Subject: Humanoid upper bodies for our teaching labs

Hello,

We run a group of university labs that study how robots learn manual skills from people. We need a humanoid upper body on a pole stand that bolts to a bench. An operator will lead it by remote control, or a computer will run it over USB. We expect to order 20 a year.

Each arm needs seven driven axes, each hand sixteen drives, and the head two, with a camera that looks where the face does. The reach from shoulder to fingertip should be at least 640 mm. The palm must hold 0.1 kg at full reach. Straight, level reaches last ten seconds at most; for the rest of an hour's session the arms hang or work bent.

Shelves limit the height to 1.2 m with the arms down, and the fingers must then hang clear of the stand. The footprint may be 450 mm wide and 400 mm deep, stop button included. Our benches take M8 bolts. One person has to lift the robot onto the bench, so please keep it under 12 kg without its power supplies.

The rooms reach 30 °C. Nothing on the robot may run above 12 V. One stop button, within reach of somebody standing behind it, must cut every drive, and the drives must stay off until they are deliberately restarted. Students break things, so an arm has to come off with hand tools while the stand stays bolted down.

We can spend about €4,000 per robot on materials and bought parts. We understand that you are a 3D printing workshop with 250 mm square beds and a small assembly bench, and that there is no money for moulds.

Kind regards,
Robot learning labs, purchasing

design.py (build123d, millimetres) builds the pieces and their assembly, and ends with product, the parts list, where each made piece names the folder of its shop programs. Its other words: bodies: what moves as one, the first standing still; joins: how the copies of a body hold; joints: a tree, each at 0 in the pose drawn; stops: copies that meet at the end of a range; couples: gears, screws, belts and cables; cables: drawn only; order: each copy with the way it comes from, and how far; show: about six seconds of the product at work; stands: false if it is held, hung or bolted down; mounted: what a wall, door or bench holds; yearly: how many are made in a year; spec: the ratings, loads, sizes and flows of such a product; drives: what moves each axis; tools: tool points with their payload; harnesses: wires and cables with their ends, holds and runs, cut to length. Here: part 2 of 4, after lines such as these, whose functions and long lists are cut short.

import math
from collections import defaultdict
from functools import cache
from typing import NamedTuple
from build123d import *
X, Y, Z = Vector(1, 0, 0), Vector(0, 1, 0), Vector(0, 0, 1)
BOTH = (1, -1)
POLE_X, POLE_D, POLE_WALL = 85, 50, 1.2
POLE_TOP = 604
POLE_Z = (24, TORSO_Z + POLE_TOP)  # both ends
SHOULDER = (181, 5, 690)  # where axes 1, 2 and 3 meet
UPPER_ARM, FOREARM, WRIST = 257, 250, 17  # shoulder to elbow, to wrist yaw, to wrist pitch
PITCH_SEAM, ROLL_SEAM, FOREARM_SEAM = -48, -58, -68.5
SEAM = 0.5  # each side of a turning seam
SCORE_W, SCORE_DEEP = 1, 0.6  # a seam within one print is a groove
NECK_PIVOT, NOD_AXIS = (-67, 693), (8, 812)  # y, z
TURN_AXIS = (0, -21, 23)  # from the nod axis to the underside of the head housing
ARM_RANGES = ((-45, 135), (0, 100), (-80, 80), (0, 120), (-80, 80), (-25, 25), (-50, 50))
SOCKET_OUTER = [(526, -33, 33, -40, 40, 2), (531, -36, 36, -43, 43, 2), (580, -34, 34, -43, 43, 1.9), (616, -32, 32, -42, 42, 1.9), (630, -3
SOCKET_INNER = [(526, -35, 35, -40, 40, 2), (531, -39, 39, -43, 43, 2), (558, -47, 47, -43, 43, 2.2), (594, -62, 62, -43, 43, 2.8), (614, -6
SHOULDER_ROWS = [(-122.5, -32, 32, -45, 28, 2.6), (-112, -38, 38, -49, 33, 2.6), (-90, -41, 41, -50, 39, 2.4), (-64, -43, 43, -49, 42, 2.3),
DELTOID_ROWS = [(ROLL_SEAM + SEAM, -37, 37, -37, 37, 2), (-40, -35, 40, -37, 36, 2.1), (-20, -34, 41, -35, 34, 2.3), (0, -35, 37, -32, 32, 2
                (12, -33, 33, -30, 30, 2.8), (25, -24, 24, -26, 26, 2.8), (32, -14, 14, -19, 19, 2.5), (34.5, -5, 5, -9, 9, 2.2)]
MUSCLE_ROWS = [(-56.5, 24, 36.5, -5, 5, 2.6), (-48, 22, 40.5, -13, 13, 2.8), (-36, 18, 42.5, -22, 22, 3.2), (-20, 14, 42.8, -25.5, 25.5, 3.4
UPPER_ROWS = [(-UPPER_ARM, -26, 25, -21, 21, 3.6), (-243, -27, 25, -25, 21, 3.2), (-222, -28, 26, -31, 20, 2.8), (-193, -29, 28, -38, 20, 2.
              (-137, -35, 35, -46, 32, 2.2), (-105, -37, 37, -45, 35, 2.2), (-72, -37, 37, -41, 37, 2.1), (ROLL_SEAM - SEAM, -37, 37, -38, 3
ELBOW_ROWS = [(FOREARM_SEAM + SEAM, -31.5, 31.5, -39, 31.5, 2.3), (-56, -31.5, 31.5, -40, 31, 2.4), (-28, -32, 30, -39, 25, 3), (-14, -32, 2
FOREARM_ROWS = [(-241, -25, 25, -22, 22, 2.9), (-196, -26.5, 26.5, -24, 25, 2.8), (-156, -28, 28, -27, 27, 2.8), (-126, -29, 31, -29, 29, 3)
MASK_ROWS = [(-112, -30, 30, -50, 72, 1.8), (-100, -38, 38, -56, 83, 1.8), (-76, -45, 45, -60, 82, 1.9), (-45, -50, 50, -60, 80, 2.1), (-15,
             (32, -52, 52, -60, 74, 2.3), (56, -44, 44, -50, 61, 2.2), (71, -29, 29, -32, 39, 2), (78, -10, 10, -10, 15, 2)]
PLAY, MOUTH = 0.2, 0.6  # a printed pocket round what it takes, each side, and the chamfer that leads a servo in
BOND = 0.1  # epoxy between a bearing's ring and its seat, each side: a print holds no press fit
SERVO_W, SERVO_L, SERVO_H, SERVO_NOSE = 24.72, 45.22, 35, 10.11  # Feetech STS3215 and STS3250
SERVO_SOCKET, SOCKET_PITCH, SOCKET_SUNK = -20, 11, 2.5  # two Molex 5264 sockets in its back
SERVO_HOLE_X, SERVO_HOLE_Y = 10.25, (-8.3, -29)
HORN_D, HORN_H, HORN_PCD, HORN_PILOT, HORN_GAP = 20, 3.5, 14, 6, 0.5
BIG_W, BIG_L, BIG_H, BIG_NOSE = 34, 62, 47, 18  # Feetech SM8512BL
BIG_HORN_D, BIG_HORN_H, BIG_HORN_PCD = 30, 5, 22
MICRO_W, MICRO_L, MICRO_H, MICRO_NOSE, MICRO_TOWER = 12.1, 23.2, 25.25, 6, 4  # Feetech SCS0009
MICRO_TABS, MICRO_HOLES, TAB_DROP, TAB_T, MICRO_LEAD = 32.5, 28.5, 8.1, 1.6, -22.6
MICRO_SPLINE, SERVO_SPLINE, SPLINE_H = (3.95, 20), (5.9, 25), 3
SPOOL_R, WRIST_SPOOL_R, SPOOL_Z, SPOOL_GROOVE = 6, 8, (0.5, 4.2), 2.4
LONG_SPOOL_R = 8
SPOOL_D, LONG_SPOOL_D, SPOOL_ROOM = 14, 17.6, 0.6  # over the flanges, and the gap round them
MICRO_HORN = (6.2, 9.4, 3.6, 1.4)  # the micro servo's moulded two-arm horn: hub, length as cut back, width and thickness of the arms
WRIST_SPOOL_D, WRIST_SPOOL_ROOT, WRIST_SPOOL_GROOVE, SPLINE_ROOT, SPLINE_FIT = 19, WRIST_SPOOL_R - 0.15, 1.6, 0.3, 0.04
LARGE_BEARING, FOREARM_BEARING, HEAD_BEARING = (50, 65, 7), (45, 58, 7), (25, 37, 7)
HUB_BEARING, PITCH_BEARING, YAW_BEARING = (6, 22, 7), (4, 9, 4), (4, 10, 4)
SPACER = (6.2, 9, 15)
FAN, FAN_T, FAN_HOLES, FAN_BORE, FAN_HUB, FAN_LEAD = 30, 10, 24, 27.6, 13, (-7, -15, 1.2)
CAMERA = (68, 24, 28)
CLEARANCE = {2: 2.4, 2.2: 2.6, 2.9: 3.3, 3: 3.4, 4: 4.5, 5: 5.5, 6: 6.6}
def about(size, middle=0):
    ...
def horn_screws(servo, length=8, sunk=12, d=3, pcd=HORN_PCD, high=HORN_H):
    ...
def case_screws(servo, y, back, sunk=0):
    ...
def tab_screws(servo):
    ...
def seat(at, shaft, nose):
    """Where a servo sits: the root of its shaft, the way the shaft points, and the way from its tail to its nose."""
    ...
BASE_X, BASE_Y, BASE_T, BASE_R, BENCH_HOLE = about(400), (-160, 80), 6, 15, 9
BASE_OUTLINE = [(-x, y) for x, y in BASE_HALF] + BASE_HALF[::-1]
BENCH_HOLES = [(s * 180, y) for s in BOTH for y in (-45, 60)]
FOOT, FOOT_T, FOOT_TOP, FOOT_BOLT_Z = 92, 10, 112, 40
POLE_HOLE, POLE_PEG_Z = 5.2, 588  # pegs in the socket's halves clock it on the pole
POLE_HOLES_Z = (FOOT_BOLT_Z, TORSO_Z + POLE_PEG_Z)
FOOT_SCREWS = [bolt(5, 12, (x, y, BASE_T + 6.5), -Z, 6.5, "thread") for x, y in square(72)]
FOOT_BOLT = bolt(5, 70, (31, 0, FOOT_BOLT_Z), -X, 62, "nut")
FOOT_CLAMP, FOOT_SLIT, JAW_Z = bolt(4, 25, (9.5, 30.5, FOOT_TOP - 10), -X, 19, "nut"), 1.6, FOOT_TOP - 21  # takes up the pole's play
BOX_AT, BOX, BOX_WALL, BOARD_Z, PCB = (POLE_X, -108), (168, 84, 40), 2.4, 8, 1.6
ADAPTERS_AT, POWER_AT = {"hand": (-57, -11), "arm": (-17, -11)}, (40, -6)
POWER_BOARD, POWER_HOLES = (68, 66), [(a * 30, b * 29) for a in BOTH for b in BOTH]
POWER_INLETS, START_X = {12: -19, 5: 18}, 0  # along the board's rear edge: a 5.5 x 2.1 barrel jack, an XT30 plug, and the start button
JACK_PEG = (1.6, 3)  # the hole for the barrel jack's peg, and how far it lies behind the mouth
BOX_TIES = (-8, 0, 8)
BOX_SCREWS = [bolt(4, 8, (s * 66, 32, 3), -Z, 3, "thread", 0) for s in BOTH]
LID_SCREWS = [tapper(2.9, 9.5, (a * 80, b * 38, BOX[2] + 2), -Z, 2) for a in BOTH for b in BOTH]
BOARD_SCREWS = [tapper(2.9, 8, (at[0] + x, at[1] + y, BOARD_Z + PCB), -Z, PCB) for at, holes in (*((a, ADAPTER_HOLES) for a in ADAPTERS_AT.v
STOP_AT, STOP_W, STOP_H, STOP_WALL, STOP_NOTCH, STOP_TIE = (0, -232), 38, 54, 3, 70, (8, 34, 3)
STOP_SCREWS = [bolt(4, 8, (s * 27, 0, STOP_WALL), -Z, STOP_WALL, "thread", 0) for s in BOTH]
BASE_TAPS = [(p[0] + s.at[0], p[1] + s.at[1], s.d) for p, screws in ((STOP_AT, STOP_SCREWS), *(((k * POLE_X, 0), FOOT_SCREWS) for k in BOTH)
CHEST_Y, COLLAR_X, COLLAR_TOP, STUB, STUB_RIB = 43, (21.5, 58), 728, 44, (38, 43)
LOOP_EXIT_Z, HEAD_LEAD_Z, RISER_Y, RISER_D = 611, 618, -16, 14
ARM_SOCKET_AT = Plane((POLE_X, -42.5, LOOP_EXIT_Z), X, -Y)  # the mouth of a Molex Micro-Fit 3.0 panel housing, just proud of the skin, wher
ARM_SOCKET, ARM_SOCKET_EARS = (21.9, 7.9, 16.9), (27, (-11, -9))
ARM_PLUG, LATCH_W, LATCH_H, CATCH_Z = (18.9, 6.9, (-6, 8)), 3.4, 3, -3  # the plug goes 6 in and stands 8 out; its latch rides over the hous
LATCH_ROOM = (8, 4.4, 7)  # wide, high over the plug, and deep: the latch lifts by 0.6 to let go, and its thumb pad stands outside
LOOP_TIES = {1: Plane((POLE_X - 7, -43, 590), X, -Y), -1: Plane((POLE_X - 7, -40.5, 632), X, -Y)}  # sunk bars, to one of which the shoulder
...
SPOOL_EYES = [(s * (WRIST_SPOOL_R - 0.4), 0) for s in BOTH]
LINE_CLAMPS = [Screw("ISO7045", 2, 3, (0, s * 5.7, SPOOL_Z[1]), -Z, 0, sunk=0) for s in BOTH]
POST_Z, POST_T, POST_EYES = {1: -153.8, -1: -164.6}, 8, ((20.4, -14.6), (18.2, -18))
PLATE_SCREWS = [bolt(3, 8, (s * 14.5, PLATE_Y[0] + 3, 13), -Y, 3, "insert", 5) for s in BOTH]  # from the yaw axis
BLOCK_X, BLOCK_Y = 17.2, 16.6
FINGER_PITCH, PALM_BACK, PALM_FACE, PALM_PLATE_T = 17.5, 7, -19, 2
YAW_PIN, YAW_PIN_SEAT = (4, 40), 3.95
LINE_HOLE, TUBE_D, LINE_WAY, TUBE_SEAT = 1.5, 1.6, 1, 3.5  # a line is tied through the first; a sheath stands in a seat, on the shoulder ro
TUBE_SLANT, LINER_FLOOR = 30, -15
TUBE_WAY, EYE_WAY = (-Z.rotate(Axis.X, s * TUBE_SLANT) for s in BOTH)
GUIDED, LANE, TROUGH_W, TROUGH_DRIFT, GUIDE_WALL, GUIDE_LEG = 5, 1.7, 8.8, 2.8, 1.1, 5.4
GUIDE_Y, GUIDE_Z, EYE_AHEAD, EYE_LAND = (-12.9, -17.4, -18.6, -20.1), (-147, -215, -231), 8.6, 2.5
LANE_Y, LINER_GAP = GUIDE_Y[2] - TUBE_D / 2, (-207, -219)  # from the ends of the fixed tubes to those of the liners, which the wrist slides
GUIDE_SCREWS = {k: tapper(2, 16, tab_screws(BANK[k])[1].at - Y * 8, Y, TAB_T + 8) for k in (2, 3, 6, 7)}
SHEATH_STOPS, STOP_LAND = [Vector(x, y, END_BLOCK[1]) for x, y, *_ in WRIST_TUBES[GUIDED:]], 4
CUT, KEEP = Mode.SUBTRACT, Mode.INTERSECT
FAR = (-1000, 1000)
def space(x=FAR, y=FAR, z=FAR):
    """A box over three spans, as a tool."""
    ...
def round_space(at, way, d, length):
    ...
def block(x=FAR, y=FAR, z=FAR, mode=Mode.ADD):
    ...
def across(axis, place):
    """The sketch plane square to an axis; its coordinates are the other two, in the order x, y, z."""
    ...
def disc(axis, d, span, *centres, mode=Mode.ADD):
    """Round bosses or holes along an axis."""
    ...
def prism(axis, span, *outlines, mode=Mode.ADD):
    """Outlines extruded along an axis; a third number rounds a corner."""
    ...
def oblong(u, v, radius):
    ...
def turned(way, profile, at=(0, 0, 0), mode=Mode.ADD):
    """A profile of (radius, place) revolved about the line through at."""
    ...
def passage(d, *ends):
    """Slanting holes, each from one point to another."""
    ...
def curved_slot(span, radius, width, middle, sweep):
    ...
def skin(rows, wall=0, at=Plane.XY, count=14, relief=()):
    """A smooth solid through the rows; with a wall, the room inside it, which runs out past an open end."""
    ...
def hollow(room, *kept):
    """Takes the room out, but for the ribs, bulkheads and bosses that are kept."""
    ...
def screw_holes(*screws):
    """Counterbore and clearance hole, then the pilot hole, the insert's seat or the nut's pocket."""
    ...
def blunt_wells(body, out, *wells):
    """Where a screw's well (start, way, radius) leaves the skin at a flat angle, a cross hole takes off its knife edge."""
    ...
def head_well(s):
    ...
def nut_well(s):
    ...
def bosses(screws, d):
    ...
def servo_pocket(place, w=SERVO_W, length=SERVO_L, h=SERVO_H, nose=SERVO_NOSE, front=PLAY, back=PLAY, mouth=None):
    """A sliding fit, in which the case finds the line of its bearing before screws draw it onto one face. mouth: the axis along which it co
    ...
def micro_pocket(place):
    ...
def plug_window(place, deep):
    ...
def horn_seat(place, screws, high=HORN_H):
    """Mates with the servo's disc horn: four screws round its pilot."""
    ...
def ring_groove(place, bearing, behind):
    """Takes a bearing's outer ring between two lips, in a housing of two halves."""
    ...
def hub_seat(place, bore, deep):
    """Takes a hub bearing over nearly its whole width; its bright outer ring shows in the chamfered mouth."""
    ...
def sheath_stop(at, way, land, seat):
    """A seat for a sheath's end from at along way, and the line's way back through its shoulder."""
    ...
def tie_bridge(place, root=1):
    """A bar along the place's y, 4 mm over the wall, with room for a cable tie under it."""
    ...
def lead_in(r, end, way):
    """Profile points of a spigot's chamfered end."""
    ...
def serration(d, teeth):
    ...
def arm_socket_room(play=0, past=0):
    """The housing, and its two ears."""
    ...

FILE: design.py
def make_arm_plug():
    w, h, span = ARM_PLUG
    top, hook, z = h / 2 + LATCH_H, ARM_SOCKET[1] / 2 + 0.4, CATCH_Z - 0.05
    with BuildPart() as p:
        block(about(w), about(h), span)
        block(about(w), about(ARM_SOCKET[1]), (0, 2))
        prism("x", about(LATCH_W), [(0, 2.5), (top - 0.9, 2.5), (top - 0.9, z), (hook, z), (hook, z - 0.5), (top - 0.9, z - 2.4), (top, z - 2.4), (top, span[1]), (top - 0.9, span[1]), (top - 0.9, 3.5), (0, 3.5)])
    return p.part


def make_stop_body():
    with BuildPart() as p:
        disc("z", 20, (0, 5))
        disc("z", 16, (-9.5, 0))
        disc("z", 13.2, (0, 5), mode=CUT)
    return p.part


def make_stop_head():
    with BuildPart() as p:
        disc("z", 30, (13, 27))
        fillet(p.edges().group_by(Axis.Z)[-1], 7)
        disc("z", 13, (4, 13))
    return p.part


def make_stop_contacts():
    with BuildPart() as p:
        block(about(20), about(20), (-15.5, -9.5))
        for s in BOTH:
            block(about(8.5, s * 4.4), about(17.8), (-28, -15.5))
        with Locations((0, 0, -31)), GridLocations(8.8, 13.3, 2, 2):
            Box(2.8, 0.5, 6)
    return p.part


# ================================================================ stand
def make_base_plate():
    with BuildPart() as p:
        prism("z", (0, BASE_T), [(*corner, BASE_R) for corner in BASE_OUTLINE])
        disc("z", BENCH_HOLE, (0, BASE_T), *BENCH_HOLES, mode=CUT)
        for x, y, d in BASE_TAPS:
            disc("z", d, (0, BASE_T), (x, y), mode=CUT)
    return p.part


def make_pole():
    with BuildPart() as p:
        disc("z", POLE_D, POLE_Z)
        disc("z", POLE_D - 2 * POLE_WALL, POLE_Z, mode=CUT)
        disc("x", POLE_HOLE, about(60), *[(0, z) for z in POLE_HOLES_Z], mode=CUT)
    return p.part


def make_pole_foot():
    r = POLE_D / 2 + PLAY / 2
    with BuildPart() as p:
        prism("z", (BASE_T, BASE_T + FOOT_T), oblong(about(FOOT), about(FOOT), 10))
        turned(Z, [(0, BASE_T), (44, BASE_T), (44, BASE_T + FOOT_T), (39, 26), (37, FOOT_TOP - 1), (36, FOOT_TOP), (0, FOOT_TOP)])
        turned(Z, [(0, 0), (21, 0), (21, POLE_Z[0]), (r, POLE_Z[0]), (r, FOOT_TOP - 1), (r + 1, FOOT_TOP), (0, FOOT_TOP)], mode=CUT)
        prism("y", (-FOOT, 0), [(-11, 0), (11, 0), (11, 16), (4, 22), (-4, 22), (-11, 16)], mode=CUT)  # the leads' way into the pole
        block(about(FOOT_SLIT), (0, FOOT), (JAW_Z, FOOT_TOP), CUT)
        block(y=(8, FOOT), z=(JAW_Z - FOOT_SLIT, JAW_Z), mode=CUT)
        blunt_wells(p.part, Y, head_well(FOOT_CLAMP), nut_well(FOOT_CLAMP))
        screw_holes(*FOOT_SCREWS, FOOT_BOLT, FOOT_CLAMP)
    return p.part


def make_electrics_box():
    w, d, h = BOX
    with BuildPart() as p:
        prism("z", (0, h), oblong(about(w), about(d), 4))
        block(about(w - 2 * BOX_WALL), about(d - 2 * BOX_WALL), (3, h), CUT)
        for s in LID_SCREWS:
            prism("z", (0, h), oblong(about(7, s.at[0]), about(7, s.at[1]), 2.5))
        disc("z", 6.5, (0, BOARD_Z), *[s.at[:2] for s in BOARD_SCREWS])
        for x, _ in ADAPTERS_AT.values():  # USB-C plugs
            prism("y", (-d, -30), oblong(about(14, x), about(8.5, BOARD_Z + PCB + 1.6), 2.5), mode=CUT)
        prism("y", (-d, -38), *[oblong(about(14, POWER_AT[0] + x), (BOARD_Z - 1, BOARD_Z + 15), 2) for x in (*POWER_INLETS.values(), START_X)], mode=CUT)  # the supplies' plugs, and a finger
        block(about(9, POWER_AT[0] + START_X), (-d, -38), (BOARD_Z, h), CUT)  # the start button comes down this slot
        prism("y", (38, d), oblong(about(24), (6, h + 10), 2), mode=CUT)  # the riser is laid into this notch
        prism("y", (-d, -38), *[oblong(about(6, s * STOP_NOTCH), (26, h + 10), 2) for s in BOTH], mode=CUT)  # and the stop button's lead into one of these
        for x in BOX_TIES:
            tie_bridge(Plane((x, 36, 3)))
        screw_holes(*BOX_SCREWS, *LID_SCREWS, *BOARD_SCREWS)
    return p.part


def make_electrics_lid():
    with BuildPart() as p:
        prism("z", (BOX[2], BOX[2] + 2), oblong(about(BOX[0]), about(BOX[1]), 4))
        with BuildSketch(Plane.XY.offset(BOX[2])), GridLocations(10, 0, 12, 1):
            SlotOverall(40, 3, rotation=90)
        extrude(amount=2, mode=CUT)
        screw_holes(*LID_SCREWS)
    return p.part


def make_stop_housing():
    half, (x, y, z) = STOP_W / 2, STOP_TIE
    with BuildPart() as p:
        prism("z", (0, STOP_WALL), oblong(about(68), (-half, y + 8), 8))
        prism("z", (0, STOP_H), oblong(about(STOP_W), about(STOP_W), 8))
        prism("z", (0, STOP_H - 2), oblong(about(STOP_W - 2 * STOP_WALL), about(STOP_W - 2 * STOP_WALL), 5), mode=CUT)
        disc("z", 16.2, (0, STOP_H), mode=CUT)  # 16 mm panel hole
        prism("y", (0, half + 1), [(-10, STOP_WALL), (10, STOP_WALL), (10, 14), (4, 20), (-4, 20), (-10, 14)], mode=CUT)  # the leads' way out
        for s in BOTH:
            tie_bridge(Plane((s * x, y, z)))
        screw_holes(*STOP_SCREWS)
    return p.part


def make_power_board():
    with BuildPart() as p:
        block(about(POWER_BOARD[0]), about(POWER_BOARD[1]), (0, PCB))
        disc("z", 3.2, (0, PCB), *POWER_HOLES, mode=CUT)
        disc("z", JACK_PEG[0], (0, PCB), (POWER_INLETS[12], JACK_PEG[1] - POWER_BOARD[1] / 2), mode=CUT)
    return p.part


def hub_outline():
    x, y = HUB_HOLES[0]
    half = [(HUB_W / 2, HUB_ENDS[0]), (HUB_W / 2, -y - HUB_EAR / 2), (x + 3, -y - HUB_EAR / 2), (x + 3, -y + HUB_EAR / 2), (HUB_W / 2, -y + HUB_EAR / 2),
            (HUB_W / 2, y - HUB_EAR / 2), (x + 3, y - HUB_EAR / 2), (x + 3, HUB_ENDS[1])]
    return half + [(-u, v) for u, v in half[::-1]]


def make_socket_board():
    with BuildPart() as p:
        prism("z", (0, HUB_T), [(*corner, 1) for corner in hub_outline()])
        disc("z", 2.7, (0, HUB_T), *HUB_HOLES, mode=CUT)
    return p.part


# ================================================================ torso
POLE_PLANE = Plane((POLE_X, 0, 0))


def socket_inside(body, s):
    r = POLE_D / 2
    latch = space(about(LATCH_ROOM[0]), (0, ARM_PLUG[1] / 2 + LATCH_ROOM[1]), (-LATCH_ROOM[2], 8))
    for room in (*arm_socket_room(PLAY, 8), latch):
        add(room.moved(ARM_SOCKET_AT.location), mode=CUT)
    for k in BOTH:
        blunt_wells(body, Y * k, *[(head_well if s > 0 else nut_well)(b) for b in SOCKET_BOLTS if b.at[1] * k > 0])
    turned(Z, [(0, 520), (r + 1, 520), (r + 1, 526), (r, 527), (r, POLE_TOP), (r - 3, POLE_TOP), (r - 3, 630), (0, 630)], POLE_PLANE.origin, CUT)
    turned(X * s, [*lead_in(POLE_HOLE / 2 - PLAY / 2, r - 3, 1), (POLE_HOLE / 2 - PLAY / 2, r + 1), (0, r + 1)], (POLE_X, 0, POLE_PEG_Z))
    disc("z", RISER_D, (620, 645), (POLE_X, RISER_Y), mode=CUT)
    screw_holes(*SOCKET_BOLTS)


def shoulder_stub(origin, mode, play=0):
    """The square stub by which the collar clamps a shoulder housing, with a rib against pulling out."""
    y, z = SHOULDER[1] - origin[1], SHOULDER[2] - origin[2]
    prism("x", (COLLAR_X[0] - origin[0], COLLAR_X[1] + 2 - origin[0]), oblong(about(STUB + 2 * play, y), about(STUB, z), 8), mode=mode)
    prism("x", (STUB_RIB[0] - play - origin[0], STUB_RIB[1] + play - origin[0]), oblong(about(STUB + 4 + 4 * play, y), about(STUB + 4 + 4 * play, z), 10), mode=mode)


@cache
def make_right_outer_socket():
    with BuildPart() as p:
        add(skin(SOCKET_OUTER, at=POLE_PLANE, count=20))
        block((0, POLE_X + SEAM), mode=CUT)
        socket_inside(p.part, 1)
    return p.part


@cache
def make_right_inner_socket():
    with BuildPart() as p:
        for z, inner, half in ((596, 30, 24), (636, 10, CHEST_Y), (SHOULDER[2] - SEAM, 10, CHEST_Y)):  # the collar grows out of the flare
            with BuildSketch(Plane.XY.offset(z)), Locations(((inner + COLLAR_X[1]) / 2, 0)):
                RectangleRounded(COLLAR_X[1] - inner, 2 * half, 7)
        loft(ruled=True)
        add(skin(SOCKET_INNER, at=POLE_PLANE, count=14))
        block((COLLAR_X[0], POLE_X - SEAM), mode=KEEP)
        shoulder_stub((0, 0, 0), CUT, PLAY / 2)
        prism("y", about(34), [(POLE_X, 629), (28, 629), (30, 596), (47, 560), (56, 560), (56, 608), (POLE_X, 608)], mode=CUT)  # hollow of the flare
        prism("x", (0, POLE_X), oblong(about(14), about(14, HEAD_LEAD_Z), 5), mode=CUT)  # way of the head's lead
        socket_inside(p.part, -1)
        for place in LOOP_TIES.values():
            hollow(space(about(7), about(4), (-3.6, 2)).moved(place.location), space(about(3), z=(-2, 3)).moved(place.location))
        screw_holes(*CAP_BOLTS, *BACK_BOLTS, *CHEST_BOLTS)
    return p.part


@cache
def make_right_collar_cap():
    with BuildPart() as p:
        prism("x", COLLAR_X, [(-CHEST_Y, SHOULDER[2] + SEAM), (CHEST_Y, SHOULDER[2] + SEAM), (CHEST_Y, COLLAR_TOP, 32), (-CHEST_Y, COLLAR_TOP, 32)])
        fillet(p.faces().sort_by(Axis.X)[-1].edges().sort_by(Axis.Z)[1:], 7)
        shoulder_stub((0, 0, 0), CUT, PLAY / 2)
        for s, b in zip(BOTH, CAP_BOLTS):
            blunt_wells(p.part, Y * s, head_well(b))
        screw_holes(*CAP_BOLTS)
    return p.part


def make_back_bracket():
    y, z = NECK_PIVOT
    with BuildPart() as p:
        prism("x", about(2 * BRACKET_X), [(-CHEST_Y, BRACKET_Z[0]), (BRACKET_BACK, BRACKET_Z[0], 2), (BRACKET_BACK, 664), (y - EAR_R, z - 3, 20), (y - EAR_R, z + EAR_R, EAR_R - 1),
                                          (y + EAR_R + 2, z + EAR_R, EAR_R - 1), (y + EAR_R + 2, BRACKET_Z[1]), (-CHEST_Y, BRACKET_Z[1])])
        block(about(2 * TRUSS_BOSS), z=(BRACKET_Z[1], 720), mode=CUT)
        prism("z", BRACKET_Z, oblong(about(2 * TRUSS_BOSS), (-100, BRACKET_DISH[0]), BRACKET_DISH[1]), mode=CUT)
        screw_holes(*BACK_BOLTS, NECK_BOLT)
    return p.part


def make_chest_tie():
    """Joins the collars in front and bears the foot of the neck."""
    with BuildPart() as p:
        prism("y", (CHEST_Y, CHEST_Y + 8), oblong(about(2 * BRACKET_X), BRACKET_Z, 5))
        prism("x", about(2 * COLLAR_X[0] - 2 * PLAY), [(CHEST_Y + 8, BRACKET_Z[0]), (CHEST_Y + 8, 690, 20), (26, TRUSS_FOOT, 6), (6, TRUSS_FOOT), (6, 718), (32, 684, 20), (32, BRACKET_Z[0])])
        for x, y, z in (s.at for s in NECK_SCREWS):
            block(about(7, x), (0, y + 3.5), (690, z), CUT)
        screw_holes(*CHEST_BOLTS, *NECK_SCREWS)
    return p.part


# ================================================================ neck and head
def truss_side(s):
    with BuildPart() as p:
        prism("x", (s * TRUSS_GAP, s * TRUSS_X), TRUSS_OUTLINE)
        prism("x", FAR, TRUSS_WINDOW, mode=CUT)
        with BuildSketch(Plane.YZ.offset(s * TRUSS_X)):
            for a, b in TRUSS_BARS:
                SlotCenterPoint((Vector(a) + Vector(b)) / 2, b, 2.8)
        extrude(amount=-s * 5)
        disc("x", 30, (s * TRUSS_GAP, s * TRUSS_BOSS), NECK_PIVOT)
        disc("x", 18, (0, s * TRUSS_X), NECK_PIVOT)
        disc("x", 10, (0, s * TRUSS_X), *[b.at[1:] for b in TRUSS_BOLTS])
        with BuildSketch(NOD_SERVO.offset(-SERVO_H / 2)), Locations((0, SERVO_NOSE - SERVO_L / 2 - 1)):
            Rectangle(SERVO_W + 5, SERVO_L + 7)
            fillet(vertices().group_by(Axis.Y)[-1], 5)
        extrude(amount=s * TRUSS_X)
        servo_pocket(NOD_SERVO, front=0, back=2 * PLAY, mouth=("z", -NOD_SERVO.origin.X))
        add(round_space(NOD_SERVO.from_local_coords((-7, -42, s * 11 - SERVO_H / 2)), NOD_SERVO.y_dir, 3, 8), mode=CUT)
        if s > 0:
            disc("x", HORN_D + 1, (0, 30), NOD_AXIS, mode=CUT)
        else:
            plug_window(NOD_SERVO, 10)
        screw_holes(*TRUSS_BOLTS, NECK_BOLT, *NECK_SCREWS, *NOD_CASE_SCREWS)
    return p.part


def make_right_neck_truss():
    return truss_side(1)


def make_left_neck_truss():
    return truss_side(-1)


NOD_HORN = seat((SERVO_H / 2, 0, 0), X, Y)
TURN_HORN = Plane(Pos(TURN_AXIS) * TURN_SERVO.location)


def make_nod_yoke():
    _, y, z = TURN_AXIS
    face, r = SERVO_H / 2 + HORN_H, HEAD_BEARING[0] / 2 - BOND
    with BuildPart() as p:
        prism("z", (z - 11, z - 1), [(-16, y - 16, 15), (10, y - 16, 15), (face + 2, y - 10), (face + 2, y + 16), (-16, y + 16, 15)])
        prism("x", FAR, [(y + 6, z - 11), (y + 16, z - 4.5), (y + 16, z - 11)], mode=CUT)  # clears the top of the truss
        prism("x", (face, face + 6.5), [(13, -13, 12), (-9, -13, 12), (y - 10, z - 11), (y - 10, z - 1), (y + 16, z - 1), (13, 8, 8)])
        turned(Z, [*lead_in(r, 8, -1), (r, 0), (r + 1.5, 0), (r + 1.5, -2), (0, -2)], TURN_AXIS)
        horn_seat(NOD_HORN, horn_screws(NOD_HORN))
        horn_seat(TURN_HORN, horn_screws(TURN_HORN, sunk=16))
    return p.part


def make_head_housing():
    r, w = HEAD_BEARING[1] / 2 + BOND, HEAD_BEARING[2]
    with BuildPart() as p:
        with BuildSketch():
            Circle(HEAD_R)
            Polygon((-23.5, 4), (23.5, 4), (16, HEAD_NOSE), (-16, HEAD_NOSE), align=None)
        extrude(amount=HEAD_H)
        block(about(2 * HEAD_LUG), (HEAD_NOSE, 50), (14, HEAD_H))
        turned(Z, [(0, 0), (r + 0.6, 0), (r, 0.6), (r, w), (r - 1.5, w), (r - 1.5, w + 1.5), (11, w + 1.5), (11, HEAD_H), (0, HEAD_H)], mode=CUT)
        turned(Z, [(r + 2, 0), (r + 2, 0.8), (r + 3.2, 0.8), (r + 3.2, 0)], mode=CUT)
        servo_pocket(TURN_SERVO, front=0, back=20, mouth=("z", TURN_SERVO.origin.Z - HEAD_H))
        add(space(about(20), about(4), (0, 2)).moved(HEAD_TIE.location), mode=CUT)  # for the camera cable's tie
        screw_holes(*case_screws(TURN_SERVO, SERVO_HOLE_Y[1], False, 12), *MASK_BOLTS)
    return p.part


def make_face_mask():
    to_mask = MASK_PLACE.inverse()
    lug = [tuple((to_mask * Pos(0, y, z)).position)[1:] for y, z in ((HEAD_NOSE + 0.5, HEAD_H + 4), (HEAD_NOSE + 0.5, 15), (54, 15))]
    x, y, z = CAMERA_AT
    with BuildPart() as p:
        add(skin(MASK_ROWS, count=36, relief=FACE))
        hollow(skin(MASK_ROWS, MASK_WALL, count=36, relief=FACE), *[space((s * HEAD_LUG, s * (HEAD_LUG + 3)), z=(SHELF_Z, 100)) for s in BOTH],
               space(y=(-10, 22), z=(SHELF_Z - 3, SHELF_Z + 1)), space(y=(y - 3, 100), z=(z - CAMERA[2] / 2 - 3, 100)))
        prism("x", FAR, MASK_SIDE, mode=KEEP)
        prism("z", (-110, -104), [(-21, 56), (0, 76, 14), (21, 56)], mode=CUT)  # blunts the chin's inner edge
        for s in BOTH:
            prism("x", (s * HEAD_LUG, s * (HEAD_LUG + 3)), [(1, 74), (-5, 74), *lug, (20, SHELF_Z), (1, SHELF_Z)])
            block((s * 14, s * 48), (0, 3), (SHELF_Z - 12, SHELF_Z - 1))
        block(about(2 * HEAD_LUG + 6), (-5, 4), (73, 79))  # crest
        prism("y", (y, 110), oblong(about(CAMERA[0] + 2 * PLAY), about(CAMERA[2] + 2 * PLAY, z), 4), mode=CUT)
        prism("z", (z - CAMERA[2] / 2 + 4, 100), [(s * (CAMERA[0] / 2 + out), y + 2 + out) for s in BOTH for out in (0, 12)[::s]], mode=CUT)  # leads the camera in, and blunts the rim
        prism("y", (y - 5, y), oblong(about(10), about(16, z), 3), mode=CUT)  # the camera's plug
        for s in BOTH:  # holes for cable ties
            disc("x", 3.6, (s * 45, s * 60), RIM_TIE, mode=CUT)
            block(about(2, SHELF_TIE[0] + 3 * s), about(4, SHELF_TIE[1]), about(8, SHELF_Z), CUT)
        disc("x", CLEARANCE[3], about(24), *[tuple((to_mask * Pos(b.at)).position)[1:] for b in MASK_BOLTS], mode=CUT)
        screw_holes(*CAMERA_BOLTS)
    return p.part


# ================================================================ shoulder
PITCH_SCREWS = horn_screws(PITCH_SERVO, 10, 25, 4, BIG_HORN_PCD, BIG_HORN_H)
YAW_SCREWS = horn_screws(YAW_SERVO, 16)


def part_of(whole, *regions, mode=KEEP):
    with BuildPart() as p:
        add(whole)
        add(regions[0].fuse(*regions[1:]) if regions[1:] else regions[0], mode=mode)
    return p.part


@cache
def shoulder_housing():
    x = FAN_AT.origin.X
    with BuildPart() as p:
        for high, w, corner in FAN_COLLAR:
            with BuildSketch(FAN_AT.offset(high)):
                RectangleRounded(w, w, corner)
        loft()
        add(skin(SHOULDER_ROWS, at=Plane.YZ, count=10))
        hollow(skin(SHOULDER_ROWS, 3, Plane.YZ, 10), space((-130, -106)), space((-69, 0)), space(about(36, x), (-60, -29), about(36)), *bosses(HOUSING_BOLTS[2:3], 12))
        shoulder_stub(SHOULDER, Mode.ADD)
        prism("x", (-156, -124), oblong(about(STUB - 12), about(STUB - 12), 5), mode=CUT)
        ring_groove(PITCH_RING, LARGE_BEARING, 3)
        disc("x", BIG_HORN_D + 2, (-64, -58), mode=CUT)
        servo_pocket(PITCH_SERVO, BIG_W, BIG_L, BIG_H, BIG_NOSE, front=2 * PLAY, back=0, mouth=("x", 0))
        prism("y", (-60, FAN_AT.origin.Y), oblong(about(FAN + 3 * PLAY, x), about(FAN + 3 * PLAY), 2.5), mode=CUT)
        disc("y", FAN_BORE - 1, (-40, -20), (x, 0), mode=CUT)
        prism("y", (-60, -20), oblong(about(4, x + FAN_LEAD[0]), (FAN_LEAD[1] - 6, FAN_LEAD[1] + 0.6), 1.5), mode=CUT)
        prism("y", (FAN_AT.origin.Y, -20), oblong((x - 9, x + 5), (FAN_LEAD[1] - 6, -5), 1.5), mode=CUT)  # the plugs of the fan's lead pass by the air hole
        prism("y", (20, 60), *[oblong(about(3, -98 + 7 * k), about(28, -4), 1.4) for k in range(4)], mode=CUT)  # air inlets
        disc("z", RISER_D, (-60, -25), (POLE_X - SHOULDER[0], RISER_Y - SHOULDER[1]), mode=CUT)
        blunt_wells(p.part, -Z, head_well(HOUSING_BOLTS[3]), nut_well(HOUSING_BOLTS[3]))
        blunt_wells(p.part, -X, *map(head_well, HOUSING_BOLTS[:2]))
        screw_holes(*HOUSING_BOLTS, *FAN_SCREWS, *PITCH_CASE_SCREWS)
    return p.part


@cache
def make_right_front_housing():
    return part_of(shoulder_housing(), space(y=(0, 100)))


@cache
def make_right_rear_housing():
    return part_of(shoulder_housing(), space(y=(-100, 0)))

@cache
def carrier():
    r, ring, hub = LARGE_BEARING[0] / 2 - BOND, PITCH_RING.origin.X + LARGE_BEARING[2], HUB_D / 2
    with BuildPart() as p:
        with BuildSketch(Plane.XY.rotated((-70, 0, 0))):
            with BuildLine():
                ThreePointArc(*COWL)
                Polyline(COWL[2], (COWL[2][0], 0), (COWL[0][0], 0), COWL[0])
            make_face()
        revolve(axis=Axis.X)
        with BuildSketch(Plane.XZ):
            Polygon(*COWL_SIDE[::-1], align=None)
            Circle(CHEEK_R)
        extrude(amount=50, both=True, mode=KEEP)
        turned(Y, [(0, 30), (hub, 30), (hub, 39.5), (hub - 1.5, 41), (0, 41)])
        grooves = [point for y in (45, 53) for point in ((hub, y - 1.4), (hub - 1, y - 0.4), (hub - 1, y + 0.4), (hub, y + 1.4))]
        turned(-Y, [(0, 30), (hub + 2, 30), (hub + 2, 36), (hub, 40), *grooves, (hub, 58), (hub - 2.5, 60), (hub - 2.5, 66), (0, 66)])
        prism("y", (-70, -62), [(-6, 0), (-12, 30), (30, 30), (30, -8)], mode=CUT)  # the window that shows the bearing
        disc("y", 2 * BARREL_ROOM, about(2 * CHEEK_Y), mode=CUT)
        block((-BARREL_ROOM, 50), about(2 * CHEEK_Y), (-60, 0), CUT)
        disc("y", HORN_D, (SERVO_H / 2 + HORN_H, 30))
        turned(X, [*lead_in(r, PITCH_SERVO.origin.X + BIG_HORN_H, 1), (r, ring), (r + 1.8, ring), (r + 1.8, -46), (0, -46)])
        hub_seat(YAW_RING, 15.5, 35)
        horn_seat(PITCH_SERVO, PITCH_SCREWS, BIG_HORN_H)
        horn_seat(YAW_SERVO, YAW_SCREWS)
        add(round_space(CHEEK_SLEEVE.origin, -Y, SPACER[1] + PLAY, SPACER[2]), mode=CUT)
        screw_holes(*CHEEK_BOLTS)
    return p.part


def rear_cheek_room(play):
    """The rear cheek, and its peg that follows the spacer into the carrier."""
    return space(y=(-100, -CHEEK_Y)), round_space(CHEEK_SLEEVE.origin - Y * SPACER[2], -Y, SPACER[1] + play, 10)


@cache
def make_right_carrier():
    return part_of(carrier(), *rear_cheek_room(PLAY), mode=CUT)


@cache
def make_right_rear_cheek():
    return part_of(carrier(), *rear_cheek_room(0))


@cache
def lower_shoulder():
    r, ring, flat = LARGE_BEARING[0] / 2 - BOND, ROLL_RING.origin.Z + LARGE_BEARING[2], CHEEK_Y - SEAM
    horn = ROLL_SERVO.origin.Z + HORN_H
    forms, (y, z) = (skin(DELTOID_ROWS, count=16), skin(MUSCLE_ROWS, count=10)), DELTOID_SEAMS
    under = [Pos(-SCORE_DEEP, 0, -SCORE_DEEP / 2) * form for form in forms]
    with BuildPart() as p:
        for form in forms:
            add(form)
        hollow(space((4, 50), about(SCORE_W, y), (-44, 50)).fuse(space((18, 50), (y, CHEEK_Y), about(SCORE_W, z))), *under)
        hollow(round_space(Y * HUB_RELIEF[0], -Y, HUB_RELIEF[1], 20), space(about(OUTRIGGER_W + 5), z=(-50, -CHEEK_R)))
        hollow(skin(DELTOID_ROWS, 3, count=16), space(about(30), z=(-38, 50)), space(z=(-70, -53)), space(z=(20, 50)), *[space(y=(s * 23.5, s * 50), z=(-38, 50)) for s in BOTH],
               round_space(-Y * CHEEK_Y, -Y, HUB_RELIEF[1] + 5, 20), *[round_space((*b.at[:2], -4), Z, 12, 40) for b in DELTOID_BOLTS])
        for s in BOTH:  # flats for the carrier's cheeks
            prism("y", (s * flat, s * 50), [(-50, 50), (28, 50), (28, 0), (CHEEK_R, -CHEEK_R - 1.5, 18), (-16, -CHEEK_R - 1.5), (-50, -39.5)], mode=CUT)
        block(about(OUTRIGGER_W + 2 * PLAY), (-50, OUTRIGGER_FOOT), (-37 - PLAY, 0), CUT)
        turned(-Y, [*lead_in(7, -TRUNNION_END, -1), (7, 20), (0, 20)])
        turned(Z, [*lead_in(r, horn, 1), (r, ring), (r + 2, ring), (r + 2, -55), (0, -55)])
        disc("z", 2 * r - 6, (horn + 5.2, -50), mode=CUT)
        curved_slot((-70, -55), 17, 9, 90, 170)
        servo_pocket(YAW_SERVO, front=0, back=2 * PLAY, mouth=("y", CAP_SEAM))
        prism("y", (YAW_CASE_SCREWS[0].at.Y, 30), oblong(about(2 * SERVO_HOLE_X + 5), about(5.4, SERVO_HOLE_Y[0]), 2), mode=CUT)  # the heads of its upper screws
        prism("x", about(32), *[oblong(about(YAW_WINDOW[0], s * (YAW_WINDOW[0] + 4) / 2), YAW_WINDOW[1], 3) for s in BOTH], mode=CUT)
        prism("x", (-45, -28), *[oblong(about(3, y), YAW_VENTS[1], 1.4) for y in YAW_VENTS[0]], mode=CUT)
        disc("y", HORN_D + 1, (0, 30), mode=CUT)
        block(about(HORN_D + 1), (0, 30), (0, CAP_SEAM), CUT)
        block(about(23), (-24.7, -10), (-39, SERVO_SOCKET), CUT)  # leads of the yaw servo
        plug_window(YAW_SERVO, 25)
        block(about(19), (-12, 13), (-39, -30), CUT)  # a driver reaches the roll horn
        passage(11, LEAD_IN)
        horn_seat(ROLL_SERVO, horn_screws(ROLL_SERVO))
        screw_holes(YAW_AXLE, *DELTOID_BOLTS, *OUTRIGGER_BOLTS, *YAW_CASE_SCREWS)
        passage(SMALL_HOLE, *DELTOID_HOLES)
    return p.part


@cache
def make_right_lower_shoulder():
    return part_of(lower_shoulder(), space(z=(-100, CAP_SEAM)))


@cache
def make_right_shoulder_cap():
    return part_of(lower_shoulder(), space(z=(CAP_SEAM, 100)))


def make_outrigger():
    face = YAW_RING.origin.Y - HUB_BEARING[2]
    with BuildPart() as p:
        turned(-Y, [(0, -face), (5.5, -face), (5.5, 1 - face), (16, 1 - face), (16, -HUB_END - 2.5), (13.5, -HUB_END), (0, -HUB_END)])
        prism("x", about(OUTRIGGER_W), [(face - 1, 0), (face - 1, -18.6), (-58, -18.6), (-43, -22), (OUTRIGGER_FOOT, -22), (OUTRIGGER_FOOT, -37), (OUTRIGGER_FOOT - 4, -37, 2), (OUTRIGGER_FOOT - 4, -27.5, 1), (-68, -22.5, 4), (HUB_END + 2.5, -15), (HUB_END + 2.5, 0)])
        block(about(1.8, -6), about(4, OUTRIGGER_TIE[1]), (-30, -10), CUT)  # takes the cable tie
        screw_holes(YAW_AXLE, *OUTRIGGER_BOLTS)
    return p.part


# ================================================================ upper arm and elbow
def panel_outline(inset, side=1):
    """The panel's outline, drawn in at front and back, as a tool across the arm; side -1 is its like on the inner flank."""
    (x0, z0), (x1, z1) = PANEL_CUT[:2]
    joint = Plane((side * x0, 0, z0), Y, Vector(side * (z0 - z1), 0, x1 - x0))
    face = split(skin(UPPER_ROWS), joint, mode=Mode.PRIVATE).faces().filter_by(joint)[0]
    return Solid.extrude((Pos(-10 * side, inset, 0) * face & Pos(-10 * side, -inset, 0) * face).face(), X * 50 * side)


@cache
def upper_arm():
    z, hub = -UPPER_ARM, ELBOW_HUB_D / 2
    with BuildPart() as land:  # the flange that the panel lies on
        prism("y", about(120), [*PANEL_CUT[:2], *((x - 2.4, w) for x, w in PANEL_CUT[1::-1])])
        add(panel_outline(6.5), mode=CUT)
    webs = [space(y=(y, 5 * y), z=about(10.6, w)) for _, y, w in (b.at for b in UPPER_BOLTS)]  # tie the bosses to the wall
    with BuildPart() as seam:  # the inner flank has the panel's outline too
        prism("y", about(120), [(-x, w) for x, w in PANEL_CUT])
        block(z=INNER_SEAM, mode=KEEP)
    with BuildPart() as p:
        add(skin(UPPER_ROWS))
        hollow(seam.part, panel_outline(SCORE_W, -1))
        hollow(skin(UPPER_ROWS, 2.4), space(z=(-70, 0)), space(z=(-300, ELBOW_SOLID)), space(about(31), (-60, -4.5), (-109, -60)), space(y=(-60, -11), z=(-90, -82)),
               space((20, 50), (PANEL_SCREWS[0].at[1] - 4.5, 50), (-91, -60)), space((14, 50), (-50, PANEL_PEG[0] + 4.5), (-230, PANEL_PEG[1] + 4.5)), *bosses(UPPER_BOLTS, 11), *webs, land.part,
               space((0, 60), (0, 60), (-109, -60)).moved(Pos(0, -10, 0) * Rot(0, 0, -135)))
        turned(X, [(0, -25), (ELBOW_R - 1, -25), (ELBOW_R, -24), (ELBOW_R, 26), (ELBOW_R - 2, 29), (hub + 1.5, 29), (hub, 31), (hub, 49), (hub - 2, 51), (0, 51)], (0, 0, z))
        prism("x", (47, 60), [(5, z + 4), (-30, z + 14), (-30, z - 30), (12, z - 30)], mode=CUT)  # the window that shows the bearing
        prism("x", (-50, ELBOW_CHEEK + SEAM), [(-50, z - 30), (50, z - 30), (50, z + 40), (10, z + 25), (-50, z + 25)], mode=CUT)  # flat for the inner cheek
        with BuildSketch(Plane.YZ) as scoop:  # the crook takes the elbow block at full bend
            Polygon((ELBOW_SCOOP, z), (40, z), (40, z + 75), (19, z + 47), (ELBOW_SCOOP, z + 45), align=None)
            with Locations((0, z)):
                Circle(ELBOW_R + 0.2, mode=CUT)
        extrude(amount=40, both=True, mode=CUT)
        ring_groove(ROLL_RING, LARGE_BEARING, 3.5)
        servo_pocket(ROLL_SERVO, front=1, back=0, mouth=("x", 0))
        plug_window(ROLL_SERVO, 6)
        servo_pocket(ELBOW_SERVO, front=0, back=2 * PLAY, mouth=("z", ELBOW_SERVO.origin.X))
        disc("x", HORN_D + 1, (-30, 0), (0, z), mode=CUT)
        prism("x", ELBOW_SLOT, [(-11.5, z + 42), (11.5, z + 42), (11.5, z + 10, 3), (30, z + 22), (30, z - 30), (-30, z - 30), (-30, z - 3), (-11.5, z + 2, 5)], mode=CUT)  # the leads cross the elbow's axis
        block((ELBOW_SLOT[0], ELBOW_SLOT[1] + 1), about(23), (z + ELBOW_R + 1.5, z + 42), CUT)
        hub_seat(Plane(Pos(0, 0, z) * ELBOW_RING.location), 14, 26)
        disc("x", TORSION_D, (TORSION_LEGS[0] - 0.5, TORSION_X[0] + 1), (0, z + TORSION_R), mode=CUT)  # takes the elbow spring's inner leg
        tie_bridge(ARM_TIE, 3.6)
        blunt_wells(p.part, Y, head_well(UPPER_BOLTS[-1]))
        screw_holes(*UPPER_BOLTS, *PANEL_SCREWS, *ROLL_CASE_SCREWS, *ELBOW_CASE_SCREWS)
    return p.part


@cache
def panel_room(play):
    """The panel, and the peg that locates its lower end."""
    with BuildPart() as p:
        prism("y", about(120), PANEL_CUT)
        if play:
            block((20, 40), about(38), (-71, ROLL_SEAM))  # here the panel closes the bearing's groove
        else:
            add(panel_outline(0.8), mode=KEEP)  # a blunt rim
        disc("x", 2 * ELBOW_R + 2, FAR, (0, -UPPER_ARM), mode=CUT)
        disc("x", 4 + play, (17 - play, 25), PANEL_PEG)
    return p.part


@cache
def make_right_inner_arm_shell():
    return part_of(SHELL_FRAME.inverse() * upper_arm(), space((-100, 0)))


@cache
def make_right_outer_arm_shell():
    return part_of(SHELL_FRAME.inverse() * part_of(upper_arm(), panel_room(PLAY), mode=CUT), space((0, 100)))


@cache
def make_right_arm_panel():
    with BuildPart() as p:
        add(part_of(upper_arm(), panel_room(0)))
        prism("x", (20, 50), *[oblong(about(length, VENT_Y + s * (VENT_BAR + length) / 2), about(w, z), 1.5) for z, w, length in PANEL_VENTS for s in BOTH], mode=CUT)
    return p.part


ELBOW_HORN = seat((ELBOW_SERVO.origin.X, 0, 0), -X, -Z)
ELBOW_SCREWS = horn_screws(ELBOW_HORN)


@cache
def elbow_block():
    crook = Rot(ARM_RANGES[3][1] - 150, 0, 0)  # square to the upper arm's front at full bend
    with BuildPart() as p:
        add(skin(ELBOW_ROWS, count=10))
        hollow(skin(ELBOW_ROWS, 2.4, count=10), space(z=(-80, -58)), space(about(30), (-60, -9), (-60, -28)), space(about(30), (-60, -25.5), (-30, -22)), space((22, 50), about(22), (-60, -30)),
               space((-50, ELBOW_CHEEK)), space(y=(23, 60), z=(-ELBOW_SCOOP - 3, 0)).moved(crook), space((-50, -13), z=(-60, -40)), space((20, 50), z=(-60, -48)))
        add(space((ELBOW_CHEEK, 50), (0, 80), (-ELBOW_SCOOP - 0.7, 60)).moved(crook), mode=CUT)
        disc("x", 2 * ELBOW_R + 2, (ELBOW_CHEEK, 50), mode=CUT)
        block((ELBOW_CHEEK, 50), z=(-1.5, 10), mode=CUT)
        turned(-X, [(0, -ELBOW_CHEEK), (ELBOW_R, -ELBOW_CHEEK), (ELBOW_R, 30), (ELBOW_R - 5, 34), (0, 34)])
        block((STRUT_FOOT, 50), about(STRUT_W + 2 * PLAY), (-47 - PLAY, 0), CUT)
        ring_groove(FOREARM_RING, FOREARM_BEARING, 3)
        servo_pocket(FOREARM_SERVO, front=SEAM, back=0, mouth=("y", 0))
        horn_seat(ELBOW_HORN, ELBOW_SCREWS)
        add(round_space(ELBOW_SLEEVE.origin, -Y, SPACER[1] + PLAY, SPACER[2]), mode=CUT)
        tie_bridge(ELBOW_TIE)
        for s, b in zip(BOTH, ELBOW_BOLTS):
            blunt_wells(p.part, X * -s, head_well(b))
        screw_holes(*ELBOW_BOLTS, STRUT_BOLT, *FOREARM_CASE_SCREWS)
        passage(SMALL_HOLE, *ELBOW_HOLES)
    return p.part


def elbow_cap_room():
    edge = SERVO_W / 2 + 1
    return space((-50, edge), (0, 50), (-80, -24)), space(y=(0, 50), z=(-80, -47 - PLAY)), space((ELBOW_CHEEK, edge), (0, 50), (-80, 0))


@cache
def make_right_elbow_block():
    return part_of(elbow_block(), *elbow_cap_room(), mode=CUT)


@cache
def make_right_elbow_cap():
    return part_of(elbow_block(), *elbow_cap_room())


def make_elbow_strut():
    face = ELBOW_RING.origin.X + HUB_BEARING[2]
    with BuildPart() as p:
        prism("y", about(STRUT_W), STRUT_SIDE)
        prism("x", FAR, [(-STRUT_W / 2, -60), (STRUT_W / 2, -60), (STRUT_W / 2, 10, 7), (-STRUT_W / 2, 10, 7)], mode=KEEP)
        disc("x", 11, (face, face + 2))
        disc("x", TORSION_D, (45, TORSION_LEGS[1] + 0.5), (0, -TORSION_R), mode=CUT)  # takes the elbow spring's outer leg
        screw_holes(ELBOW_AXLE, STRUT_BOLT)
    return p.part


# ================================================================ forearm and wrist
def spool_rim(servo, radius, side):
    """Where a tendon leaves a spool, to one side of its shaft."""
    return servo.from_local_coords((0, 0, SPOOL_GROOVE)) + X * side * radius


def liner_ramp(start, end):
    """The room over the slope by which the guide's five tubes dive under the wrist plate."""
    return [(-30, start), *((LINER_FLOOR + (END_BLOCK[1] - z) * math.tan(math.radians(TUBE_SLANT)), z) for z in (start, end)), (-30, end)]


@cache
def make_right_forearm_frame():
    r, horn = FOREARM_BEARING[0] / 2 - BOND, FOREARM_SERVO.origin.Z - HORN_H
    back, (end, inner) = SERVO_H / 2, (END_BLOCK[0] - 1, END_BLOCK[1] + 1)
    room = skin(FOREARM_ROWS, COVER_WALL + 0.3, count=10)
    posts = [part_of(room, space((s * 15.6, s * 40), (-21, DECK[0]), about(POST_T, z))) for s, z in POST_Z.items()]
    with BuildPart() as core:  # what stands up inside the covers
        add(room)
        prism("x", FAR, [(-13, -70), (13, -70), (13, BULKHEAD[1]), (40, BULKHEAD[1]), (40, BULKHEAD[0]), (-40, BULKHEAD[0]), (-40, BULKHEAD[1]), (-13, BULKHEAD[1])], mode=KEEP)
        block(about(36), (back, 40), mode=CUT)
    with BuildPart() as p:
        add(skin(FOREARM_ROWS, count=10))
        prism("x", FAR, *[[(y, COVER_TOP), (s * 50, COVER_TOP), (s * 50, end), (s * PLATE_Y[0], end), (s * PLATE_Y[0], END_BLOCK[1]), (y, END_BLOCK[1])] for s, y in zip((-1, 1), DECK)], mode=CUT)
        add([core.part, *posts])
        turned(Z, [*lead_in(r, -60.5, -1), (r, FOREARM_RING.origin.Z), (r + 1.8, FOREARM_RING.origin.Z), (r + 1.8, -70), (0, -70)])
        disc("z", 2 * r - 5, (horn, -55), mode=CUT)
        disc("z", 2 * r - 5, (-81, horn - 5.2), mode=CUT)  # the leads' slack lies here
        curved_slot((-70, -55), 15.5, 8.6, 90, 200)
        for servo, spine in zip(WRIST_SERVOS, SPINES):
            servo_pocket(servo, front=10, back=0)  # the two pockets run into one
            prism("x", about(10, servo.from_local_coords((0, SERVO_HOLE_Y[0], 0)).X), [(back + y, z) for y, z in spine])
        for servo in BANK:
            micro_pocket(servo)
        disc("y", SPOOL_D + 1, (-40, BANK[0].origin.Y), *[(s.origin.X, s.origin.Z) for s in (BANK[0], BANK[-1])], mode=CUT)
        block(about(17), about(17), about(10, BULKHEAD[1]), CUT)  # a driver reaches the roll horn
        block(about(WRIST_WAY), (-6, 30), (end, inner), CUT)  # leads of the palm
        prism("x", about(TROUGH_W + PLAY, TROUGH_DRIFT), liner_ramp(inner, end), mode=CUT)
        for at in SHEATH_STOPS:
            sheath_stop(at + TUBE_WAY * STOP_LAND, TUBE_WAY, STOP_LAND + 1, 7)
        prism("x", SPINE_ROOT[0], [(back, BULKHEAD[0]), (back + 2.5, BULKHEAD[1]), (back + 2.5, SPINE_ROOT[1]), (back, SPINE_ROOT[1])])
        block(about(PLUG_WAY), (HUB_AT.origin.Y + 0.5, 30), (BULKHEAD[0] - 1, BULKHEAD[1] + PLAY), CUT)
        disc("y", 5.4, (0, HUB_AT.origin.Y), *[(s.at.X, s.at.Z) for s in HUB_SCREWS])
        for k, rim, s, y, eye, *_ in WRIST_TENDONS:
            disc("z", 2.2, (BULKHEAD[0] - 1, BULKHEAD[1] + 1), (spool_rim(WRIST_SERVOS[k], WRIST_SPOOL_R, rim).X, y), mode=CUT)
            disc("z", 2.2, about(POST_T, POST_Z[s]), (s * POST_EYES[eye][0], POST_EYES[eye][1]), mode=CUT)
        for s, y, run in ((1, 9.5, 25), (-1, 0, 17)):  # tubes of the wrist's own tendons
            prism("x", about(2.4, s * WRIST_EAR), [(-10.5, end), (y, end), (DECK[0], end + run), (-10.5, end + run)], mode=CUT)
        horn_seat(FOREARM_SERVO, horn_screws(FOREARM_SERVO, sunk=5))
        plates = [s._replace(at=(s.at[0], k * s.at[1], s.at[2] - FOREARM), way=s.way * k) for s in PLATE_SCREWS for k in BOTH]
        screw_holes(*plates, *HUB_SCREWS, *COVER_SCREWS, *[s for servo in BANK for s in tab_screws(servo)], *[s for servo in WRIST_SERVOS for s in case_screws(servo, SERVO_HOLE_Y[0], True)])
    return p.part


@cache
def forearm_shell():
    with BuildPart() as p:
        add(skin(FOREARM_ROWS, count=10))
        hollow(skin(FOREARM_ROWS, COVER_WALL, count=10), *[space((x - math.copysign(2.4, x), 2 * x), (-50, y), about(6.4, z)) for x, y, z in (s.at for s in COVER_SCREWS)])
        for x, z, w, length, corner in FOREARM_WINDOWS:  # cut square to the wall
            with BuildSketch(across("y", 24)), Locations((x, z)):
                RectangleRounded(w, length, corner)
            extrude(amount=12, dir=Vector(x, 30, 0).normalized(), both=True, mode=CUT)
        x, y, z, w, length = FOREARM_SLITS
        for s in BOTH:
            with BuildSketch(across("x", s * x)), Locations((y, z)):
                RectangleRounded(w, length, 1)
            extrude(amount=4, dir=Vector(s * 5, 2, 0).normalized(), both=True, mode=CUT)
        for x, y, z in (s.at for s in COVER_SCREWS):  # the heads' wells are notches in the wall
            block((2 * x, x - math.copysign(3, x)), (y, 50), about(4.4, z), CUT)
        screw_holes(*COVER_SCREWS)
    return p.part


@cache
def make_right_forearm_cover():
    return part_of(forearm_shell(), space(y=(DECK[1], 50), z=(END_BLOCK[1] + PLAY, COVER_TOP - PLAY)))


@cache
def make_right_spool_cover():
    return part_of(forearm_shell(), space(y=(-50, DECK[0]), z=(END_BLOCK[1] + PLAY, COVER_TOP - PLAY)))


def horn_spool(r, d):
    """It is keyed on the arms of the servo's horn, which bear with 4 MPa at the rated torque."""
    rim, (low, high), (hub, length, w, _) = d / 2, SPOOL_Z, MICRO_HORN
    with BuildPart() as p:
        turned(Z, [(0, low), (rim, low), (rim, SPOOL_GROOVE - 1.1), (r - 0.15, SPOOL_GROOVE - 0.2), (r - 0.15, SPOOL_GROOVE + 0.2), (rim, SPOOL_GROOVE + 1), (rim, high), (0, high)])
        disc("z", hub + PLAY, (0, SPLINE_H), mode=CUT)
        prism("z", (0, SPLINE_H), oblong(about(length + PLAY), about(w), 1), mode=CUT)
        disc("z", CLEARANCE[2], (0, high), mode=CUT)
        disc("z", LINE_HOLE, (0, high), *[(0, s * (r - 0.7)) for s in BOTH], mode=CUT)  # they open into the groove, and the tendon is knotted through them
    return p.part


def make_finger_spool():
    return horn_spool(SPOOL_R, SPOOL_D)


def make_long_tendon_spool():
    return horn_spool(LONG_SPOOL_R, LONG_SPOOL_D)


def guide_eye(k):
    """Where a tendon enters the guide, level with the groove of its spool, and where it comes up in the trough."""
    mouth = Vector(math.copysign(2 * LANE, BANK[k].origin.X), BANK[k].origin.Y - SPOOL_GROOVE, BANK[k].origin.Z - EYE_AHEAD)
    return mouth, mouth + EYE_WAY * ((LANE_Y - mouth.Y) / EYE_WAY.Y)


@cache
def make_right_tendon_guide():
    """Takes each of the five farther tendons up from beside its spool, and carries it over the other spools to the wrist."""
    inside, (web, under, floor, top), (start, bend, end) = TROUGH_W / 2, GUIDE_Y, GUIDE_Z
    half, last, case = inside + GUIDE_WALL, BANK[-1].origin, BANK[0].origin.Y + MICRO_TOWER
    with BuildPart() as p:
        prism("y", (top, web), [(half, start), (half, bend), (half + TROUGH_DRIFT, end), (0, end), (0, last.Z), (-half + TROUGH_DRIFT * (last.Z - bend) / (end - bend), last.Z),
                                (-half, bend), (-half, start - BANK_PITCH), (0, start)])
        block(y=(under, web), z=(BANK[GUIDED].origin.Z - 5, end), mode=CUT)  # the nearer tendons run straight to their sheaths under it
        for k, s in GUIDE_SCREWS.items():  # a leg stands on the tail of a servo, and shares the screw of its tab
            (x, y, z), side = s.at, math.copysign(1, s.at.X)
            root = half - GUIDE_WALL + TROUGH_DRIFT * (z < bend)
            leg = [(root, floor), (abs(x) - 2.3, floor), (abs(x) - 2.3, y), (abs(x) + 2.6, y), (abs(x) + 2.6, DECK[0] - TAB_T), (abs(x) - 2.4, DECK[0] - TAB_T), (abs(x) - 2.4, case), (root, case)]
            prism("z", about(GUIDE_LEG, z), [(side * u, v) for u, v in leg])
        disc("y", LONG_SPOOL_D + 2 * SPOOL_ROOM, (under, web), *[(s.origin.X, s.origin.Z) for s in BANK[:GUIDED + 2]], mode=CUT)
        prism("y", (top, floor), [(inside, start - 3), (inside, bend), (inside + TROUGH_DRIFT, end), (TROUGH_DRIFT - inside, end), (-inside, bend), (-inside, start - BANK_PITCH - 1), (0, start - 3)], mode=CUT)
        prism("x", (0, inside + TROUGH_DRIFT + 0.5), [(floor, last.Z + GUIDE_LEG / 2), (LINER_FLOOR, last.Z), (LINER_FLOOR, end), (floor, end)])
        prism("x", FAR, liner_ramp(last.Z + 5, end - 1), mode=CUT)
        sheath_stop(guide_eye(0)[0] + EYE_WAY * EYE_LAND, EYE_WAY, EYE_LAND + 2, 7)
        passage(LINE_HOLE, *[(mouth - EYE_WAY * 2, out + EYE_WAY) for mouth, out in map(guide_eye, range(1, GUIDED))])  # they grip the tubes
        screw_holes(*GUIDE_SCREWS.values())
    return p.part


def spool_spline():
    d, teeth = SERVO_SPLINE  # mates with the servo's 25T spline
    return serration(d + SPLINE_FIT, teeth)


def make_wrist_spool():
    """Aluminium, for a print bears neither the spline nor the line. Each tendon comes up through a hole, is drawn taut, and is clamped under a screw of its own."""
    r, root, low, high = WRIST_SPOOL_D / 2, WRIST_SPOOL_ROOT, SPLINE_ROOT, SPOOL_Z[1]
    a, b = about(WRIST_SPOOL_GROOVE, SPOOL_GROOVE)
    with BuildPart() as p:
        turned(Z, [(0, low), (r, low), (r, a), (root, a), (root, b), (r, b), (r, high), (0, high)])
        prism("z", (0, high), spool_spline(), mode=CUT)
        disc("z", LINE_HOLE, (0, high), *SPOOL_EYES, mode=CUT)
        disc("z", LINE_CLAMPS[0].d, (0, high), *[s.at[:2] for s in LINE_CLAMPS], mode=CUT)
    return p.part


def make_wrist_plate():
    with BuildPart() as p:
        prism("y", PLATE_Y, [(-20, 16.8, 2), (20, 16.8, 2), (20, 6, 4), (13, -7, 5), (-13, -7, 5), (-20, 6, 4)])
        chamfer(p.faces().sort_by(Axis.Y)[-1].edges(), 0.5)
        r, y = YAW_BEARING[1] / 2 + BOND, PLATE_Y[0]
        floor = BLOCK_Y + YAW_BEARING[2]
        turned(Y, [(0, y), (r + 0.3, y), (r, y + 0.3), (r, floor), (r - 1, floor), (r - 1, floor + 0.3), (0, floor + 0.3)], mode=CUT)
        screw_holes(*PLATE_SCREWS)
    return p.part


def make_wrist_block():
    """The cross of the wrist, from its yaw axis: leads and tendon tubes pass through its middle."""
    with BuildPart() as p:
        prism("x", about(2 * BLOCK_X), [(-BLOCK_Y + 0.4, 6), (BLOCK_Y - 0.4, 6), (BLOCK_Y - 0.4, -5.5), (7.5, -13), (7.5, -WRIST - 7.5, 7.4), (-7.5, -WRIST - 7.5, 7.4), (-7.5, -13), (-BLOCK_Y + 0.4, -5.5)])
        block(about(2 * WRIST_EAR + 5), about(26), (-5.5, 0))
        prism("y", FAR, [(0, 7, 5), (24, -3), (24, -30), (-24, -30), (-24, -3)], mode=KEEP)
        disc("y", 5.8, about(2 * BLOCK_Y))  # bears on the inner rings
        prism("z", FAR, oblong(about(23), about(22), 3), mode=CUT)
        r = YAW_PIN_SEAT / 2
        turned(Y, [(0, -BLOCK_Y), (r + 0.3, -BLOCK_Y), (r, 0.3 - BLOCK_Y), (r, BLOCK_Y), (0, BLOCK_Y)], mode=CUT)
        disc("x", 7.2, FAR, (0, -WRIST), mode=CUT)
        block(about(2 * (FINGER_PITCH - PITCH_BEARING[2] + PLAY)), about(7.2), (-30, -WRIST), CUT)  # the palm's bosses slide in here
        for s in BOTH:
            r = PITCH_BEARING[1] / 2 + BOND
            turned(X * s, [(0, FINGER_PITCH - 4), (r, FINGER_PITCH - 4), (r, BLOCK_X - 0.3), (r + 0.3, BLOCK_X), (0, BLOCK_X)], (0, 0, -WRIST), CUT)
        disc("z", 2, (-6, 2), *[(s * WRIST_EAR, y) for s in BOTH for y in (-PULLEY_R, 0, PULLEY_R)], mode=CUT)
    return p.part
